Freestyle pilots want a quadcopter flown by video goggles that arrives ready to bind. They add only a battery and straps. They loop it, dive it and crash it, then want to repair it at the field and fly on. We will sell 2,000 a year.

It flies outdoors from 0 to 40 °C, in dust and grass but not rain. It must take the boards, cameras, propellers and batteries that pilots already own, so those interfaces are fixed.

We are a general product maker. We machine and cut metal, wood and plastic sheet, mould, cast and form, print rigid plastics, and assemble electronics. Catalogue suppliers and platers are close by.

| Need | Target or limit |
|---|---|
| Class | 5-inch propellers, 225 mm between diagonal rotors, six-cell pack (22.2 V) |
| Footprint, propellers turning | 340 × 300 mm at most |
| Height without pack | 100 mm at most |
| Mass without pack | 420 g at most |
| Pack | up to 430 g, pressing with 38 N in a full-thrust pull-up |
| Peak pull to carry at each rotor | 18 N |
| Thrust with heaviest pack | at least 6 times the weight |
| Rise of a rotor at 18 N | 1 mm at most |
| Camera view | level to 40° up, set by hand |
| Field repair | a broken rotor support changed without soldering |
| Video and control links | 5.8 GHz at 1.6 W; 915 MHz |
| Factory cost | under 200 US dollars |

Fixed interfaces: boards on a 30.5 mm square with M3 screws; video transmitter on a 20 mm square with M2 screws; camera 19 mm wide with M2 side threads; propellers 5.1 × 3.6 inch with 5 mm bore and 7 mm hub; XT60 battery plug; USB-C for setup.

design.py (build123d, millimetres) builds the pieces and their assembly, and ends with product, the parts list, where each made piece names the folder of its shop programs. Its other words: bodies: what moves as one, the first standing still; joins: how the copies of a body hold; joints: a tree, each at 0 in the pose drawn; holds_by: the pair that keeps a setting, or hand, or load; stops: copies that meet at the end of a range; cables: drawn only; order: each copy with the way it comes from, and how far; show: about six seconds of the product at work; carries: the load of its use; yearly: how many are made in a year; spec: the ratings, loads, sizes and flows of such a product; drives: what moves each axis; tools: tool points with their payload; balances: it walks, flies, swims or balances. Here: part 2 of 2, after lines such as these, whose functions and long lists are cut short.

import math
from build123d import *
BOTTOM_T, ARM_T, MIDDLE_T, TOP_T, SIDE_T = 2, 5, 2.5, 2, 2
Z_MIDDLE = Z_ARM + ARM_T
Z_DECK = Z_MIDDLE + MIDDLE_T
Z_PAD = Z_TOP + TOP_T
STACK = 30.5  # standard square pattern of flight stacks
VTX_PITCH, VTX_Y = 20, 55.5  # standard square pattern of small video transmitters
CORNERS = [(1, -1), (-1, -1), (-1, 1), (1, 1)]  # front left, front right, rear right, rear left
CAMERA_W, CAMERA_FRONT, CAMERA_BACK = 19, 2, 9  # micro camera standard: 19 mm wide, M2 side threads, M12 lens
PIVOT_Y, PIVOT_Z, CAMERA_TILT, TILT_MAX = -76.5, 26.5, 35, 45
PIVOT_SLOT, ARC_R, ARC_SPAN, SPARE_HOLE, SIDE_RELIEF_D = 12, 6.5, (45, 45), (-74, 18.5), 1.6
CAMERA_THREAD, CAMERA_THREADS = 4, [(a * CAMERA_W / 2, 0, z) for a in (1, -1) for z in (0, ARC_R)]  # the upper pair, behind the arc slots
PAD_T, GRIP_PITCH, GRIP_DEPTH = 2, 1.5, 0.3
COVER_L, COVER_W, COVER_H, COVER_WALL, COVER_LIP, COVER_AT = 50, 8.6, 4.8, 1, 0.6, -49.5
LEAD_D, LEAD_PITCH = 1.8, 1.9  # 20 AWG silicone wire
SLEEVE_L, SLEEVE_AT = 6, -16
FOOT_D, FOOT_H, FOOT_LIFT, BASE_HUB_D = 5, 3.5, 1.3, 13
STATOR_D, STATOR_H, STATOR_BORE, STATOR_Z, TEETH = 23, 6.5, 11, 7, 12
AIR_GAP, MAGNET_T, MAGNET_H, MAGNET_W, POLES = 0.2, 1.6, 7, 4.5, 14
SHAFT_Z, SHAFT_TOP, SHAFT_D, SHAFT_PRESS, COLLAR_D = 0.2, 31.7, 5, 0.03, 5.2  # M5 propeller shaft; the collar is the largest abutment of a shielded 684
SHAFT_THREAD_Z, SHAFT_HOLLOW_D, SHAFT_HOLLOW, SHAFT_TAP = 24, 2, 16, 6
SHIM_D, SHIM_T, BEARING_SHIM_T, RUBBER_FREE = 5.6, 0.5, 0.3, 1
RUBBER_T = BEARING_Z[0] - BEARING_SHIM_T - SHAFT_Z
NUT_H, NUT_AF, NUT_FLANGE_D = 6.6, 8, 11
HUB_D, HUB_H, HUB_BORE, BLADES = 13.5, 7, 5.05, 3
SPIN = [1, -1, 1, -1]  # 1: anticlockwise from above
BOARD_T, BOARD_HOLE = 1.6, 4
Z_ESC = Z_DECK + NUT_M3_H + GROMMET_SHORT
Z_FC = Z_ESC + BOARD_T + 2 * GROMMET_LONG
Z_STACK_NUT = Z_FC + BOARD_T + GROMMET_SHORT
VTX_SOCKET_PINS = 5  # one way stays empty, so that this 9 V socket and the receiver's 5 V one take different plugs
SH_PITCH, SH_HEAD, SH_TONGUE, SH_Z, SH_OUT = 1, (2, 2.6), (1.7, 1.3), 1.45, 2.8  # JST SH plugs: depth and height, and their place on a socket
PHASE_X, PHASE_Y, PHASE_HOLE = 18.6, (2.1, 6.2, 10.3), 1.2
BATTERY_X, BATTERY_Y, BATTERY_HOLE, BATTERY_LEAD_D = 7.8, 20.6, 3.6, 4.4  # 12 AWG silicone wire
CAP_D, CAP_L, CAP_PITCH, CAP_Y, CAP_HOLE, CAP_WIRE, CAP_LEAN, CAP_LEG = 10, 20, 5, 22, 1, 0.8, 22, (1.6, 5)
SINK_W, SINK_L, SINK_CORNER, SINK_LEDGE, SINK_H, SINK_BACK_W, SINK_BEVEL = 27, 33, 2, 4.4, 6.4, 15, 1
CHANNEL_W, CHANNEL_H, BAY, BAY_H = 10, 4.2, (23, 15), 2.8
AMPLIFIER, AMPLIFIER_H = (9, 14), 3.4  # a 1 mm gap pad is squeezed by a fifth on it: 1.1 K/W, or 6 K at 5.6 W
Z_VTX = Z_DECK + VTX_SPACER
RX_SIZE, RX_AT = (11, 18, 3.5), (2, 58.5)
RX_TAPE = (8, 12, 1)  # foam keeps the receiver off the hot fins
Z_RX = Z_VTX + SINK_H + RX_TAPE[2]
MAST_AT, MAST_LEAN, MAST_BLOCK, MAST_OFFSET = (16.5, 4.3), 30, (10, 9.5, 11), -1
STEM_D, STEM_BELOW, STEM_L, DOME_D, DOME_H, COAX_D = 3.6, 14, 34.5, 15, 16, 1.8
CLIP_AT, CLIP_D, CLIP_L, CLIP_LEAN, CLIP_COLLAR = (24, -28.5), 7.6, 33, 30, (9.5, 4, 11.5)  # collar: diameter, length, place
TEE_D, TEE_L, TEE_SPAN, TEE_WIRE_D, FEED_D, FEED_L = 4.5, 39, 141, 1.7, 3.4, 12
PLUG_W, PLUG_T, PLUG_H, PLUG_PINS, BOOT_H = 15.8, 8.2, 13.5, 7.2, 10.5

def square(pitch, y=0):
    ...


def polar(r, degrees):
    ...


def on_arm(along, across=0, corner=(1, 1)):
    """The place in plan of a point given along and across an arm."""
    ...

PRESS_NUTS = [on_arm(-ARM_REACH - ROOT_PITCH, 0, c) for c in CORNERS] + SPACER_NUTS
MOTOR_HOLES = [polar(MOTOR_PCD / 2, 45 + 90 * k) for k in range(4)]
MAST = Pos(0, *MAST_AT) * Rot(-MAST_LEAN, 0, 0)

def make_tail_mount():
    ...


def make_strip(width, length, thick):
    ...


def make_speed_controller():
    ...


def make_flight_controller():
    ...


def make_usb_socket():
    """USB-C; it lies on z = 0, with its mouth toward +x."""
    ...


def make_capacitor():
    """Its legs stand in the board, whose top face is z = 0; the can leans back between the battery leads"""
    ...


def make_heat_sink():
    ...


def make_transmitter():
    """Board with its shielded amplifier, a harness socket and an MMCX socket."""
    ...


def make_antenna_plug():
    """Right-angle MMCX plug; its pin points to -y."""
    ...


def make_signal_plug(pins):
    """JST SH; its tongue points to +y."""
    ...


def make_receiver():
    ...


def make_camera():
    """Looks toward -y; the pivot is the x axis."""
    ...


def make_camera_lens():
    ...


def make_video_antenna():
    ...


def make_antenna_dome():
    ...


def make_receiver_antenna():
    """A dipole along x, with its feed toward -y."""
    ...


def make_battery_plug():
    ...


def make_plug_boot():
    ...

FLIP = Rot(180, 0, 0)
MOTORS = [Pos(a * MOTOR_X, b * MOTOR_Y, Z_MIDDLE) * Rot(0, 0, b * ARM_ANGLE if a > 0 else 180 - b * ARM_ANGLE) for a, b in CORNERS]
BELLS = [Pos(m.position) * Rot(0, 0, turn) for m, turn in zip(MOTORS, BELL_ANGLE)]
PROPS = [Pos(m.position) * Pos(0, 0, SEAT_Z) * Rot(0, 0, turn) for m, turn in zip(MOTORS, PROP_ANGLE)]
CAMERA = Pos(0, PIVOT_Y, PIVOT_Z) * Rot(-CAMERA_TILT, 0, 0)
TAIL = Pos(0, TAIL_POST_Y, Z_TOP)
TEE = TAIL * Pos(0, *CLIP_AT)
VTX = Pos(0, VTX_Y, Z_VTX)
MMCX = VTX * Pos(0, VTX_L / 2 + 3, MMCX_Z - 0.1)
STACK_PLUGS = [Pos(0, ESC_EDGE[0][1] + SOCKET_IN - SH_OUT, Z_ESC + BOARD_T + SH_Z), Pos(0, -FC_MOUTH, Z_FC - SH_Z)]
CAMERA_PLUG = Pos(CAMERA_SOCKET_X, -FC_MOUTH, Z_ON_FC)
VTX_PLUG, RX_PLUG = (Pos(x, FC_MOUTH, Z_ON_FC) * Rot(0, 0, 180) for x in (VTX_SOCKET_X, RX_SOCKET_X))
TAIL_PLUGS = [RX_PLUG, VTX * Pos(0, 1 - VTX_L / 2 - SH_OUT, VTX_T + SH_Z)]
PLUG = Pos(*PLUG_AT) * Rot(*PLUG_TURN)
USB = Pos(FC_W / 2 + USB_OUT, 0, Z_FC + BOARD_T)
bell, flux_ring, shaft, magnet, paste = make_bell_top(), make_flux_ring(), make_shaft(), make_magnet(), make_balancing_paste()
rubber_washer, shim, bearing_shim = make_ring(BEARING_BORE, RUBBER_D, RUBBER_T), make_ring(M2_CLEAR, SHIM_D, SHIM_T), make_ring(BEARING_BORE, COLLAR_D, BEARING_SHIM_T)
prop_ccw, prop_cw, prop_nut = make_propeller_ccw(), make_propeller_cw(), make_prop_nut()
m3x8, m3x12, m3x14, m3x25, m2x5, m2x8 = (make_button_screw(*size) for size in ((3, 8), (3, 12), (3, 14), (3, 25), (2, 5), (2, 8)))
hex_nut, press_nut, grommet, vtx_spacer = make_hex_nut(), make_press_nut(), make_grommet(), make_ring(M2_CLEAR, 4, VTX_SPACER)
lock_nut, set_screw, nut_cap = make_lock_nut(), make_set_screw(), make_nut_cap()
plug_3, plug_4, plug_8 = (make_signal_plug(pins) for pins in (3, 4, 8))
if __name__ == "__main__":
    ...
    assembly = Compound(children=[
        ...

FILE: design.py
        *[b * Rot(0, 0, 360 * k / POLES) * magnet for b in BELLS for k in range(0, POLES, 2)],  # Magnet
        *[b * Rot(0, 0, 360 * k / POLES) * magnet for b in BELLS for k in range(1, POLES, 2)],  # South magnet
        *[b * paste for b in BELLS],  # Balancing paste
        *[b * Pos(0, 0, SHAFT_Z + RUBBER_T) * bearing_shim for b in BELLS],  # Bearing shim
        *[b * Pos(0, 0, SHAFT_Z) * rubber_washer for b in BELLS],  # Rubber washer
        *[b * Pos(0, 0, SHAFT_Z - SHIM_T) * shim for b in BELLS],  # Shim
        *[b * Pos(0, 0, SHAFT_Z - SHIM_T) * FLIP * m2x5 for b in BELLS],  # Shaft screw
        *[p * prop_ccw for p, spin in zip(PROPS, SPIN) if spin > 0],  # Propeller CCW
        *[p * prop_cw for p, spin in zip(PROPS, SPIN) if spin < 0],  # Propeller CW
        *[p * Pos(0, 0, HUB_H) * prop_nut for p in PROPS],  # Propeller nut
        *[Pos(*p, Z_MIDDLE) * FLIP * m3x25 for p in square(STACK)],  # Stack screw
        *[Pos(*p, Z_DECK) * hex_nut for p in square(STACK)],  # Stack foot nut
        *[Pos(*p, Z_STACK_NUT) * lock_nut for p in square(STACK)],  # Stack top nut
        *[Pos(*p) * place * grommet for place in (Pos(0, 0, Z_ESC), Pos(0, 0, Z_FC + BOARD_T) * FLIP) for p in square(STACK)],  # Grommet
        *[Pos(*p, Z_DECK) * nut_cap for p in PRESS_NUTS[2:4]],  # Nut cap
        Pos(0, 0, Z_ESC) * make_speed_controller(),  # Speed controller-1
        Pos(0, 0, Z_FC) * make_flight_controller(),  # Flight controller-1
        USB * make_usb_socket(),  # USB socket-1
        Pos(0, CAP_Y, Z_ESC + BOARD_T) * make_capacitor(),  # Capacitor-1
        *[place * plug_8 for place in STACK_PLUGS],  # Stack harness plug
        CAMERA_PLUG * plug_3,  # Video harness plug-1
        VTX_PLUG * make_signal_plug(VTX_SOCKET_PINS),  # Transmitter harness plug-1
        *[place * plug_4 for place in TAIL_PLUGS],  # Tail harness plug
        PLUG * make_battery_plug(),  # Battery plug-1
        PLUG * make_plug_boot(),  # Plug boot-1
        *[Pos(*p, Z_DECK) * vtx_spacer for p in square(VTX_PITCH, VTX_Y)],  # Transmitter spacer
        *[Pos(*p, Z_MIDDLE) * FLIP * m2x8 for p in square(VTX_PITCH, VTX_Y)],  # Transmitter screw
        VTX * make_transmitter(),  # Video transmitter-1
        VTX * Pos(0, 0, AMPLIFIER_H) * make_strip(*AMPLIFIER, CHANNEL_H - AMPLIFIER_H),  # Thermal pad-1
        VTX * make_heat_sink(),  # Heat sink-1
        MMCX * make_antenna_plug(),  # Antenna plug-1
        Pos(*RX_AT, Z_VTX + SINK_H) * make_strip(*RX_TAPE),  # Receiver tape-1
        Pos(*RX_AT, Z_RX) * make_receiver(),  # Receiver-1
        TAIL * make_tail_mount(),  # Tail mount-1
        TAIL * MAST * make_video_antenna(),  # Video antenna-1
        TAIL * MAST * make_antenna_dome(),  # Antenna dome-1
        TEE * make_receiver_antenna(),  # Receiver antenna-1
        CAMERA * make_camera(),  # Camera-1
        CAMERA * make_camera_lens(),  # Camera lens-1
        *[CAMERA * Rot(0, turn, 0) * Pos(0, 0, CAMERA_W / 2 + SIDE_T) * m2x5 for turn in (90, -90)],  # Camera screw
        *[CAMERA * Pos(0, 0, ARC_R) * Rot(0, turn, 0) * Pos(0, 0, CAMERA_W / 2 + SIDE_T - 0.2) * set_screw for turn in (90, -90)],  # Tilt stop screw
    ])


# ======== Wiring
WIRE_D, RX_END = 0.9, Vector(RX_AT[0], RX_AT[1] + RX_SIZE[1] / 2, Z_RX + RX_SIZE[2] / 2)
COLOURS = {"black": "#1c1c1c", "red": "#e8321e", "yellow": "#f0c020", "green": "#18a070", "white": "#f0f0f0"}


def cable(d, colour, points, last="frame"):
    """A wire through points; it runs at each toward the next from the one before. Its last point may lie on another body."""
    points = [Vector(p) for p in points]
    legs = [(b - a).normalized() for a, b in zip(points, points[1:])]
    ways = [legs[0]] + [(a + b).normalized() for a, b in zip(legs, legs[1:])] + [legs[-1]]
    bodies = ["frame"] * (len(points) - 1) + [last]
    return {"d": d, "finish": f"{COLOURS[colour]} plastic", "through": [[body, [round(v, 2) for v in p], [round(v, 3) for v in way]] for body, p, way in zip(bodies, points, ways)]}


def at(place, *point):
    return (place * Pos(*point)).position


def motor_lead(corner, k):
    """From the winding, through sleeve and cover, round the standoff to a pad; k counts from the pad nearest the middle."""
    (a, b), across = corner, (k - 1) * LEAD_PITCH
    mouth = COVER_AT - COVER_L / 2
    flat = [SLEEVE_AT + SLEEVE_L / 2, SLEEVE_AT - SLEEVE_L / 2, mouth + 14, mouth + 8]
    along_arm = [(-9, 0.9, 5.4), (-10.5, 1, 2.9), *[(u, 1, LEAD_D) for u in flat], (mouth + 1, 1, 2.2)]
    pad_y, pad_z = PHASE_Y[k], Z_ESC + BOARD_T
    to_pad = [(21.9 - 0.6 * k, 28.2 + 1.7 * k, 13.2 + 0.9 * k), (22 - 0.8 * k, 21.5 + 0.3 * k, 16.6 + 1.7 * k), (22.3 - 1.3 * k, 12 + 2 * k, 19.8 + 0.9 * k),
              (20.4 - 0.8 * k, pad_y + 2.6, pad_z + 3), (PHASE_X, pad_y, pad_z)]
    return cable(LEAD_D, "black", [(*on_arm(u, across * spread, corner), Z_MIDDLE + z) for u, spread, z in along_arm] + [(a * x, b * y, z) for x, y, z in to_pad])


def battery_lead(side, colour):
    half = side * (BATTERY_LEAD_D / 2 + 0.1)
    return cable(BATTERY_LEAD_D, colour, [(side * BATTERY_X, BATTERY_Y, Z_ESC + BOARD_T), (side * BATTERY_X, 25, 21.5), (side * BATTERY_X, 36, 25), (side * 7, 54, 30.5), (half, 70, 35.5),
                                          (half, 80, 40.3), (half - 2, 91, 47), at(PLUG, half, 0, -1), at(PLUG, half, 0, BOOT_H)])


def out_of(plug, straight=2.5):
    """Where wires leave a plug, and the end of their straight run."""
    return [at(plug, 0, -SH_HEAD[0] - run, 0) for run in (-0.5, straight)]


def ribbon(colours, points):
    """Signal wires side by side along x."""
    return [cable(WIRE_D, colour, [(x + (k - (len(colours) - 1) / 2) * SH_PITCH, y, z) for x, y, z in points]) for k, colour in enumerate(colours)]


def harness(colours, points, twist, last="frame"):
    """Signal wires twisted about each other by so many degrees from point to point; at both plugs they lie side by side along x."""
    points, count, side, bundles = [Vector(p) for p in points], len(colours), Vector(1, 0, 0), []
    for n, (before, point, after) in enumerate(zip(points, points[1:], points[2:])):
        way = (after - before).normalized()
        side = (side - way * side.dot(way)).normalized()
        bundles.append([point + side * u + way.cross(side) * v for u, v in (polar(0.7 * SH_PITCH, 20 + 360 * k / count + twist * n) for k in range(count))])
    wires = sorted(zip(*bundles), key=lambda wire: wire[0].X)
    at_far_plug = sorted(wire[-1].X for wire in wires)
    pin = lambda k: Vector((k - (count - 1) / 2) * SH_PITCH, 0, 0)
    return [cable(WIRE_D, colour, [points[0] + pin(k), *wire, points[-1] + pin(at_far_plug.index(wire[-1].X))], last) for k, (colour, wire) in enumerate(zip(colours, wires))]


# Rails: battery 22.2 V (25.2 V full), from the XT60 plug by two 12 AWG leads to the speed controller; on from there by the eight-wire harness, 0.6 A of its 1 A.
#   It gives 6 A in the hover and about 20 A over a flight, within the plug's lasting 60 A; 96 A in a climb with all four motors at their rated torque, and 180 A in bursts, until the flight controller cuts it back to 60 A.
#   A suppressor on each board clamps it from 29 V; transistors bear 40 V, converters 36 V. A diode array guards the USB port against static.
#   9 V, 1 A from the flight controller: video transmitter. 5 V, 1 A, from its converter or USB, each through a diode: camera, receiver, and the 3.3 V regulator for processor, gyroscope and barometer.
# Each motor: its own bridge of six 1.2 mOhm transistors, by three 20 AWG leads, 24 A rated and 45 A peak; its command comes by the eight-wire harness. It has no brake or encoder.
# There is no fuse or stop button: the radio disarms the motors through the receiver's harness, the flight controller stops them after a second without a signal, and pulling the plug isolates them.
CABLES = [
    *[motor_lead(corner, k) for corner in CORNERS for k in range(3)],
    battery_lead(1, "red"), battery_lead(-1, "black"),
    *ribbon(["red", "black", "white", "green", "white", "white", "white", "white"], [*out_of(STACK_PLUGS[0]), (0, -28.5, 21.5), *out_of(STACK_PLUGS[1], 6)[::-1]]),
    *harness(["red", "yellow", "black"], [*out_of(CAMERA_PLUG), (3.5, -30, 27.5), (4, -36, 22.5), (4, -41, 17.5), (4, -47, 15), (3, -53, 14), (1.5, -59, 14.3),
                                          at(CAMERA, 0, CAMERA_BACK + 6, -4), at(CAMERA, 0, CAMERA_BACK + 1.5, -4)], 100, "camera"),
    *harness(["red", "black", "yellow", "green"], [*out_of(VTX_PLUG * Pos(SH_PITCH / 2, 0)), (-11.3, 26, 26.5), (-11.8, 28, 21.5), (-10.5, 29, 16.8), (-5, 30, 15), *out_of(TAIL_PLUGS[1])[::-1]], 50),
    *harness(["red", "black", "yellow", "green"], [*out_of(RX_PLUG), (11.5, 36, 30.5), (12.5, 45, 25.5), (12, 52, 22), (10.5, 60, 23.5), (8, 67, 26.5), (5, 72.5, 26), (2.5, 72, 22.8), RX_END], 50),
    cable(COAX_D, "black", [at(MMCX, 0, 1.8, 4.5), at(MMCX, 0, 2, 9), (0, 81, 28.5), (0, 87, 27), (0, 92.5, 27), at(TAIL * MAST, 0, 0, -STEM_BELOW)]),
    cable(1.2, "black", [RX_END - (3.5, 0, 0), (-3, 73, 23.5), (-3.5, 83, 24), (-2.5, 90, 21), (-0.5, 92, 14), at(TEE, 0, -FEED_L - 2.5, 0), at(TEE, 0, -FEED_L, 0)]),
]


# ======== The product
def copies(name, first, count=1):
    return [f"{name}-{first + k}" for k in range(count)]


def thread(male, d, pitch, start, end):
    return {"male": male, "d": d, "pitch": pitch, "from": start, "to": end}


def made(folder, material, finish, **more):
    return {"folder": folder, "material": material, "finish": finish, **more}


def bought(name, material, finish, grams, **more):
    return {"bought": name, "material": material, "finish": finish, "grams": grams, **more}


def m2_screw(length, kind=""):
    return bought(f"button head screw M2x{length}{kind}", "stainless steel", "stainless steel", 0.08 + 0.02 * length, threads=[thread(True, 2, 0.4, [0, 0, 0], [0, 0, -length])])


def signal_plug(pins):
    return bought(f"JST SH plug, {pins} pins, 1 A", "nylon", "#ece6d8 plastic", 0.02 * pins)


def put(what, way, travel=40):
    return {"put": [what] if isinstance(what, str) else what, "from": list(way), "travel": travel}


FRAME_SHEET, CARBON = "carbon-fibre epoxy laminate, 3K twill faces", "#262628 plastic"
PROPELLER = "three-blade propeller 5.1 x 3.6 inch, 5 mm bore"
MAGNET = "arc magnet N52SH 7 x 4.5 x 1.6"
STATOR = "wound brushless motor stator 23 x 6.5, 12 teeth, 1900 KV, 25.2 V 45 A"
CAMERA_UNIT, PLUG_UNIT, ANTENNA_UNIT = "micro FPV camera 19 mm, 5 V 0.6 W", "XT60 plug with boot, 60 A", "5.8 GHz circular antenna"
ROTORS = ["front left rotor", "front right rotor", "rear right rotor", "rear left rotor"]
PROP_NAMES = ["Propeller CCW-1", "Propeller CW-1", "Propeller CCW-2", "Propeller CW-2"]
ABOVE, BELOW = (0, 0, 1), (0, 0, -1)
MAST_WAY, CLIP_WAY = (0, *polar(1, 90 - MAST_LEAN)), (0, *polar(-1, CLIP_LEAN))
THREAD_LOCKED = [  # with a medium, removable grade
    *zip(copies("Shaft screw", 1, 4), copies("Shaft", 1, 4)), *[(f"Motor screw-{k + 1}", f"Motor base-{k // 4 + 1}") for k in range(16)],
    *zip(copies("Root screw", 1, 6), copies("Press nut", 1, 6)), *zip(copies("Arm screw", 1, 4) + copies("End screw", 1, 4), copies("Standoff", 1, 8)),
    *zip(copies("Top screw", 1, 8), copies("Standoff", 1, 8)), *zip(copies("Stack screw", 1, 4), copies("Stack foot nut", 1, 4)),
    *[(screw, "Heat sink-1") for screw in copies("Transmitter screw", 1, 4)], *[(screw, "Camera-1") for screw in copies("Tilt stop screw", 1, 2)]]


def magnets(n):
    """A rotor's two sets of magnets, which take turns round the ring."""
    return [copies(name, POLES // 2 * (n - 1) + 1, POLES // 2) for name in ("Magnet", "South magnet")]


def rotor_copies(n):
    return [f"{name}-{n}" for name in ("Bell top", "Flux ring", "Shaft", "Balancing paste", "Bearing shim", "Rubber washer", "Shim", "Shaft screw", "Propeller nut")] + [
        PROP_NAMES[n - 1], *copies("Bearing inner ring", 2 * n - 1, 2), *sum(magnets(n), [])]


def motor_joins(n):
    return [[f"Shaft-{n}", f"Bell top-{n}", "press"], [f"Bell top-{n}", f"Flux ring-{n}", "press"], [f"Stator core-{n}", f"Motor base-{n}", "glue"], [f"Wire cover-{n}", f"Arm-{n}", "glue"],
            *[[ring, f"Motor base-{n}", "press"] for ring in copies("Bearing outer ring", 2 * n - 1, 2)],
            *[[magnet, f"Flux ring-{n}", "glue"] for magnet in sum(magnets(n), [])], [f"Balancing paste-{n}", magnets(n)[0][0], "glue"]]


def motor_steps(n):
    return [
        {"group": f"bell {n}", "steps": [{"put": [f"Bell top-{n}"]}, put(f"Shaft-{n}", BELOW), put(f"Flux ring-{n}", BELOW), *[put(poles, BELOW, 20) for poles in magnets(n)],
                                        {"put": [f"Balancing paste-{n}"], "in_place": "poured"}]},  # the bell is spun and balanced to G6.3, 0.03 g mm
        {"group": f"motor {n}", "steps": [
            {"put": [f"Motor base-{n}"]}, put([f"Bearing outer ring-{2 * n - 1}", f"Bearing inner ring-{2 * n - 1}"], BELOW, 15), put([f"Bearing outer ring-{2 * n}", f"Bearing inner ring-{2 * n}"], ABOVE, 15),
            put([f"Stator core-{n}", f"Winding-{n}"], ABOVE, 15), put(f"@bell {n}", ABOVE),
            put(f"Bearing shim-{n}", BELOW, 10), put(f"Rubber washer-{n}", BELOW, 10), put(f"Shim-{n}", BELOW, 10), put(f"Shaft screw-{n}", BELOW, 15)]},
        put(f"@motor {n}", ABOVE), put(copies("Motor screw", 4 * n - 3, 4), BELOW, 15)]


product = {
    "name": "5-inch FPV quadcopter, 225 mm, 6S",
    "yearly": 2000,
    "pieces": {
        "Top plate": made("top_plate", FRAME_SHEET, CARBON),
        "Middle plate": made("middle_plate", FRAME_SHEET, CARBON),
        "Bottom plate": made("bottom_plate", FRAME_SHEET, CARBON),
        "Root spacer": made("root_spacer", FRAME_SHEET, CARBON),
        "Arm": made("arm", FRAME_SHEET, CARBON),  # cut along the fibres
        "Camera plate": made("camera_plate", FRAME_SHEET, CARBON),
        "Standoff": made("standoff", "aluminium 6061-T6", "black anodised"),
        "Battery pad": made("battery_pad", "rubber EPDM", "#3a3a3a rubber"),
        "Wire cover": made("wire_cover", "PC", "#2e2826 plastic"),
        "Tail mount": made("tail_mount", "TPU", "#202020 plastic"),  # 95 Shore A
        "Motor base": made("motor_base", "aluminium 7075-T6", "aluminium", threads=[thread(False, 3, 0.5, [*p, 0], [*p, FOOT_H]) for p in MOTOR_HOLES]),
        "Bell top": made("bell_top", "aluminium 7075-T6", "#e8607a anodised"),
        "Flux ring": made("flux_ring", "mild steel S235", "nickel"),
        "Shaft": made("shaft", "stainless steel 420", "stainless steel", threads=[thread(True, 5, 0.8, [0, 0, SHAFT_THREAD_Z], [0, 0, SHAFT_TOP])]),
        "Propeller CCW": bought(f"{PROPELLER}, anticlockwise", "PC", "clear", 3.2),  # a wearing part, sold balanced by its size code
        "Propeller CW": bought(f"{PROPELLER}, clockwise", "PC", "clear", 3.2),
        "Heat sink": made("heat_sink", "aluminium 6061-T6", "#b01820 anodised"),
        "Speed controller": made("speed_controller", "FR4", "black plastic"),
        "Flight controller": made("flight_controller", "FR4", "black plastic"),
        "Stator core": bought(STATOR, "electrical steel", "#2f3a2c paint", 9.3),
        "Winding": bought(STATOR, "copper", "copper", 5.2),
        "Magnet": bought(f"{MAGNET}, north pole inside", "neodymium", "nickel", 0.38),
        "South magnet": bought(f"{MAGNET}, south pole inside", "neodymium", "nickel", 0.38),
        "Balancing paste": bought("two-part epoxy resin balancing paste", "epoxy resin", "#2c4a9a plastic", 0.007),  # its place and size are each rotor's own
        "Bearing outer ring": {"bought": "BEARING 684"},
        "Bearing inner ring": {"bought": "BEARING 684"},
        "Rubber washer": bought("rubber washer 4 x 5.2 x 1, 85 Shore A", "rubber NBR", "black rubber", 0.011),  # drawn squeezed by a fifth
        "Bearing shim": bought("shim ring 4 x 5.2 x 0.3", "stainless steel", "stainless steel", 0.02),
        "Shim": bought("shim washer 2.2 x 5.6 x 0.5", "brass", "brass", 0.09),
        "Shaft screw": m2_screw(5),
        "Camera screw": m2_screw(5, " with nylon thread lock patch"),
        "Tilt stop screw": {"bought": "ISO4026 M2x5"},  # sunk in the arc slot
        "Transmitter screw": m2_screw(8),
        "Propeller nut": bought("flanged nylon-insert lock nut M5", "aluminium", "black anodised", 0.7, threads=[thread(False, 5, 0.8, [0, 0, 0], [0, 0, NUT_H])]),
        "Lead sleeve": bought("heat-shrink sleeve 6 mm", "rubber", "black rubber", 0.06),
        "Press nut": {"bought": "CLINCH M3"},
        "Root screw": {"bought": "ISO7380 M3x12", "finish": "nickel"},
        "Arm screw": {"bought": "ISO7380 M3x14", "finish": "nickel"},
        "End screw": {"bought": "ISO7380 M3x8", "finish": "nickel"},
        "Top screw": {"bought": "ISO7380 M3x8", "finish": "nickel"},
        "Motor screw": {"bought": "ISO7380 M3x8", "finish": "nickel"},
        "Stack screw": {"bought": "ISO7380 M3x25"},
        "Stack foot nut": {"bought": "ISO4032 M3", "finish": "blackened steel"},
        "Stack top nut": {"bought": "ISO10511 M3", "finish": "blackened steel"},
        "Grommet": bought("silicone stack grommet M3 for a 4 mm hole", "silicone", "black rubber", 0.16),
        "Capacitor": bought("low-ESR electrolytic capacitor 680 uF 35 V, 10 x 20", "aluminium", "black plastic", 2.6),
        "Nut cap": bought("silicone insulating cap 6 x 3", "silicone", "black rubber", 0.06),
        "USB socket": bought("USB-C socket for board mounting", "stainless steel", "stainless steel", 0.3),
        "Battery plug": bought(PLUG_UNIT, "nylon and brass", "#2a2a2c plastic", 3.4),
        "Stack harness plug": signal_plug(8),
        "Video harness plug": signal_plug(3),
        "Transmitter harness plug": signal_plug(VTX_SOCKET_PINS),
        "Tail harness plug": signal_plug(4),
        "Plug boot": bought(PLUG_UNIT, "nylon", "#6a6a70 plastic", 0.7),
        "Transmitter spacer": bought("nylon spacer 2.2 x 4 x 1.5", "PA6", "black plastic", 0.02),
        "Video transmitter": bought("5.8 GHz video transmitter board, 1.6 W output, 9 V 0.8 A", "FR4", "black plastic", 4.5),
        "Thermal pad": bought("thermal gap pad 9 x 14 x 1, 6 W/mK", "silicone", "#8a90a0 rubber", 0.4),
        "Antenna plug": bought("MMCX right-angle plug", "brass", "gold", 0.5),  # comes crimped on the video antenna's lead
        "Receiver tape": bought("double-sided foam tape 8 x 12 x 1", "foam", "black rubber", 0.03),
        "Receiver": bought("915 MHz receiver in heat-shrink, 5 V 0.1 A", "FR4", "#4a4446 plastic", 1.2),
        "Video antenna": bought(ANTENNA_UNIT, "coaxial cable", "black plastic", 2.6),
        "Antenna dome": bought(ANTENNA_UNIT, "PC", "clear", 1.4),
        "Receiver antenna": bought("915 MHz T antenna", "coaxial cable", "black rubber", 3),
        "Camera": bought(CAMERA_UNIT, "ABS with brass inserts", "black plastic", 5.6,
                         threads=[thread(False, 2, 0.4, [x, y, z], [x - math.copysign(CAMERA_THREAD, x), y, z]) for x, y, z in CAMERA_THREADS]),
        "Camera lens": bought(CAMERA_UNIT, "glass", "#303858 plastic", 0.3),
    },
    "bodies": {"frame": ["Middle plate-1"], **{rotor: rotor_copies(n) for n, rotor in enumerate(ROTORS, 1)}, "camera": ["Camera-1", "Camera lens-1", *copies("Camera screw", 1, 2), *copies("Tilt stop screw", 1, 2)]},
    "joins": [
        *[join for n in range(1, 5) for join in motor_joins(n)],
        *[[nut, "Middle plate-1", "press"] for nut in copies("Press nut", 1, 6)],
        *[[post, "Tail mount-1", "press"] for post in copies("Standoff", 7, 2)],  # stretched over their knurled collars
        *[[screw, nut, "glue"] for screw, nut in THREAD_LOCKED],
        ["Battery pad-1", "Top plate-1", "glue"],  # this and the wire covers by adhesive tape
        ["Receiver tape-1", "Heat sink-1", "glue"], ["Receiver-1", "Receiver tape-1", "glue"], ["Thermal pad-1", "Heat sink-1", "glue"],
        *[[cap, nut, "press"] for cap, nut in zip(copies("Nut cap", 1, 2), copies("Press nut", 3, 2))],
        ["Capacitor-1", "Speed controller-1", "solder"],  # a bead of silicone also ties its can to both battery leads
        ["USB socket-1", "Flight controller-1", "solder"],
        ["Video antenna-1", "Tail mount-1", "clamp"], ["Receiver antenna-1", "Tail mount-1", "snap"],
        ["Antenna plug-1", "Video transmitter-1", "press"],  # an MMCX plug snaps in by a spring ring
        ["Tail harness plug-2", "Video transmitter-1", "press"],
    ],
    "joints": [
        *[{"name": rotor, "type": "hinge", "on": "frame", "moves": rotor, "at": list(at(m, 0, 0, STATOR_Z)), "axis": [0, 0, spin]} for rotor, m, spin in zip(ROTORS, MOTORS, SPIN)],
        {"name": "camera tilt", "type": "hinge", "on": "frame", "moves": "camera", "at": [0, PIVOT_Y, PIVOT_Z], "axis": [-1, 0, 0], "range": [-CAMERA_TILT, TILT_MAX - CAMERA_TILT],
         "holds_by": ["Camera screw-1", "Camera plate-1"]},
    ],
    "stops": [{"joint": "camera tilt", "at": end, "between": ["Tilt stop screw-1", "Camera plate-1"]} for end in (-CAMERA_TILT, TILT_MAX - CAMERA_TILT)],
    # 1,900 rpm/V is 0.005 N m/A: 0.12 N m at 24 A, 0.22 N m at 45 A, and 42,180 rpm unloaded at 22.2 V.
    # With its propeller a motor reaches 32,000 rpm, 0.2 N m and 17 N; a 610 g craft hovers at 9,400 rpm.
    "drives": [{"joint": rotor, "by": [f"Stator core-{n}", magnets(n)[0][-1]], "rated": 0.12, "peak": 0.22, "speed": 42180 * 6, "brake": False} for n, rotor in enumerate(ROTORS, 1)],
    "tools": [{"on": "Battery pad-1", "at": [0, 10, Z_PAD + PAD_T], "payload_kg": 0.43}],
    "balances": True,
    "cables": CABLES,

    "order": [
        {"put": ["Middle plate-1"]}, put(copies("Press nut", 1, 6), ABOVE, 10), put(copies("Stack screw", 1, 4), BELOW), put(copies("Stack foot nut", 1, 4), ABOVE),
        put("Root spacer-1", BELOW, 15), put(copies("Arm", 1, 4), BELOW, 15), put("Bottom plate-1", BELOW, 15), put(copies("Root screw", 1, 6), BELOW, 20),
        put(copies("Arm screw", 1, 4), BELOW, 20), put(copies("End screw", 1, 4), BELOW, 20), put(copies("Standoff", 1, 8), ABOVE), put(copies("Nut cap", 1, 2), ABOVE, 10),
        *[step for n in range(1, 5) for step in motor_steps(n)],
        put(copies("Lead sleeve", 1, 4), ABOVE), put(copies("Wire cover", 1, 4), ABOVE),  # the sleeves are threaded along the leads and shrunk
        {"group": "speed controller", "steps": [{"put": ["Speed controller-1"]}, put(copies("Grommet", 1, 4), ABOVE, 15), put("Capacitor-1", ABOVE, 20)]},
        {"group": "flight controller", "steps": [{"put": ["Flight controller-1"]}, put("USB socket-1", ABOVE, 15), put(copies("Grommet", 5, 4), BELOW, 15)]},
        put(copies("Transmitter screw", 1, 4), BELOW, 15), put(copies("Transmitter spacer", 1, 4), ABOVE, 15), put("Video transmitter-1", ABOVE),
        {"group": "heat sink", "steps": [{"put": ["Heat sink-1"]}, put("Thermal pad-1", BELOW, 15)]},
        put("@heat sink", ABOVE), put("Tail harness plug-2", (0, -1, 0), 4), put("Receiver tape-1", ABOVE), put("Receiver-1", ABOVE),
        {"group": "tail", "steps": [{"put": ["Tail mount-1"]}, put("Receiver antenna-1", CLIP_WAY)]}, put("@tail", ABOVE),
        # The video antenna's lead is laid sideways through the mast's slit; then its stem is pushed down the bore, and its plug into the transmitter
        put(["Video antenna-1", "Antenna dome-1"], MAST_WAY), put("Antenna plug-1", (0, 1, 0), 6),
        put("@speed controller", ABOVE), put(["Battery plug-1", "Plug boot-1"], (-1, 0, 0)), put("@flight controller", ABOVE), put(copies("Stack top nut", 1, 4), ABOVE, 15),
        put([*copies("Stack harness plug", 1, 2), "Video harness plug-1"], (0, -1, 0), 4), put(["Transmitter harness plug-1", "Tail harness plug-1"], (0, 1, 0), 4),
        {"group": "camera cage", "steps": [{"put": ["Camera-1", "Camera lens-1"]}, put("Camera plate-1", (1, 0, 0), 10), put(["Camera screw-1", "Tilt stop screw-1"], (1, 0, 0), 10),
                                           put("Camera plate-2", (-1, 0, 0), 10), put(["Camera screw-2", "Tilt stop screw-2"], (-1, 0, 0), 10)]},
        put("@camera cage", ABOVE), put("Top plate-1", ABOVE, 60), put(copies("Top screw", 1, 8), ABOVE, 15), put("Battery pad-1", ABOVE, 15),
        put(PROP_NAMES, ABOVE, 20), put(copies("Propeller nut", 1, 4), ABOVE, 15),
    ],
    "show": [
        {"move": {"camera tilt": -CAMERA_TILT}, "seconds": 0.8},
        {"move": {"camera tilt": 0}, "seconds": 0.8},
        {"move": {rotor: 360 for rotor in ROTORS}, "seconds": 1.4},
        {"move": {rotor: 2880 for rotor in ROTORS}, "seconds": 3, "steady": True},
    ],
    "carries": [{"on": ["Battery pad-1"], "newtons": 38}],  # the 430 g pack at 9 g, under full thrust
    "spec": {"grams": 395, "volts": 22.2, "mates": [["Middle plate-1", "holes 30.5"]],
             "loads": [{"on": f"Motor base-{n}", "newtons": 18, "way": [0, 0, 1]} for n in range(1, 5)]},
}
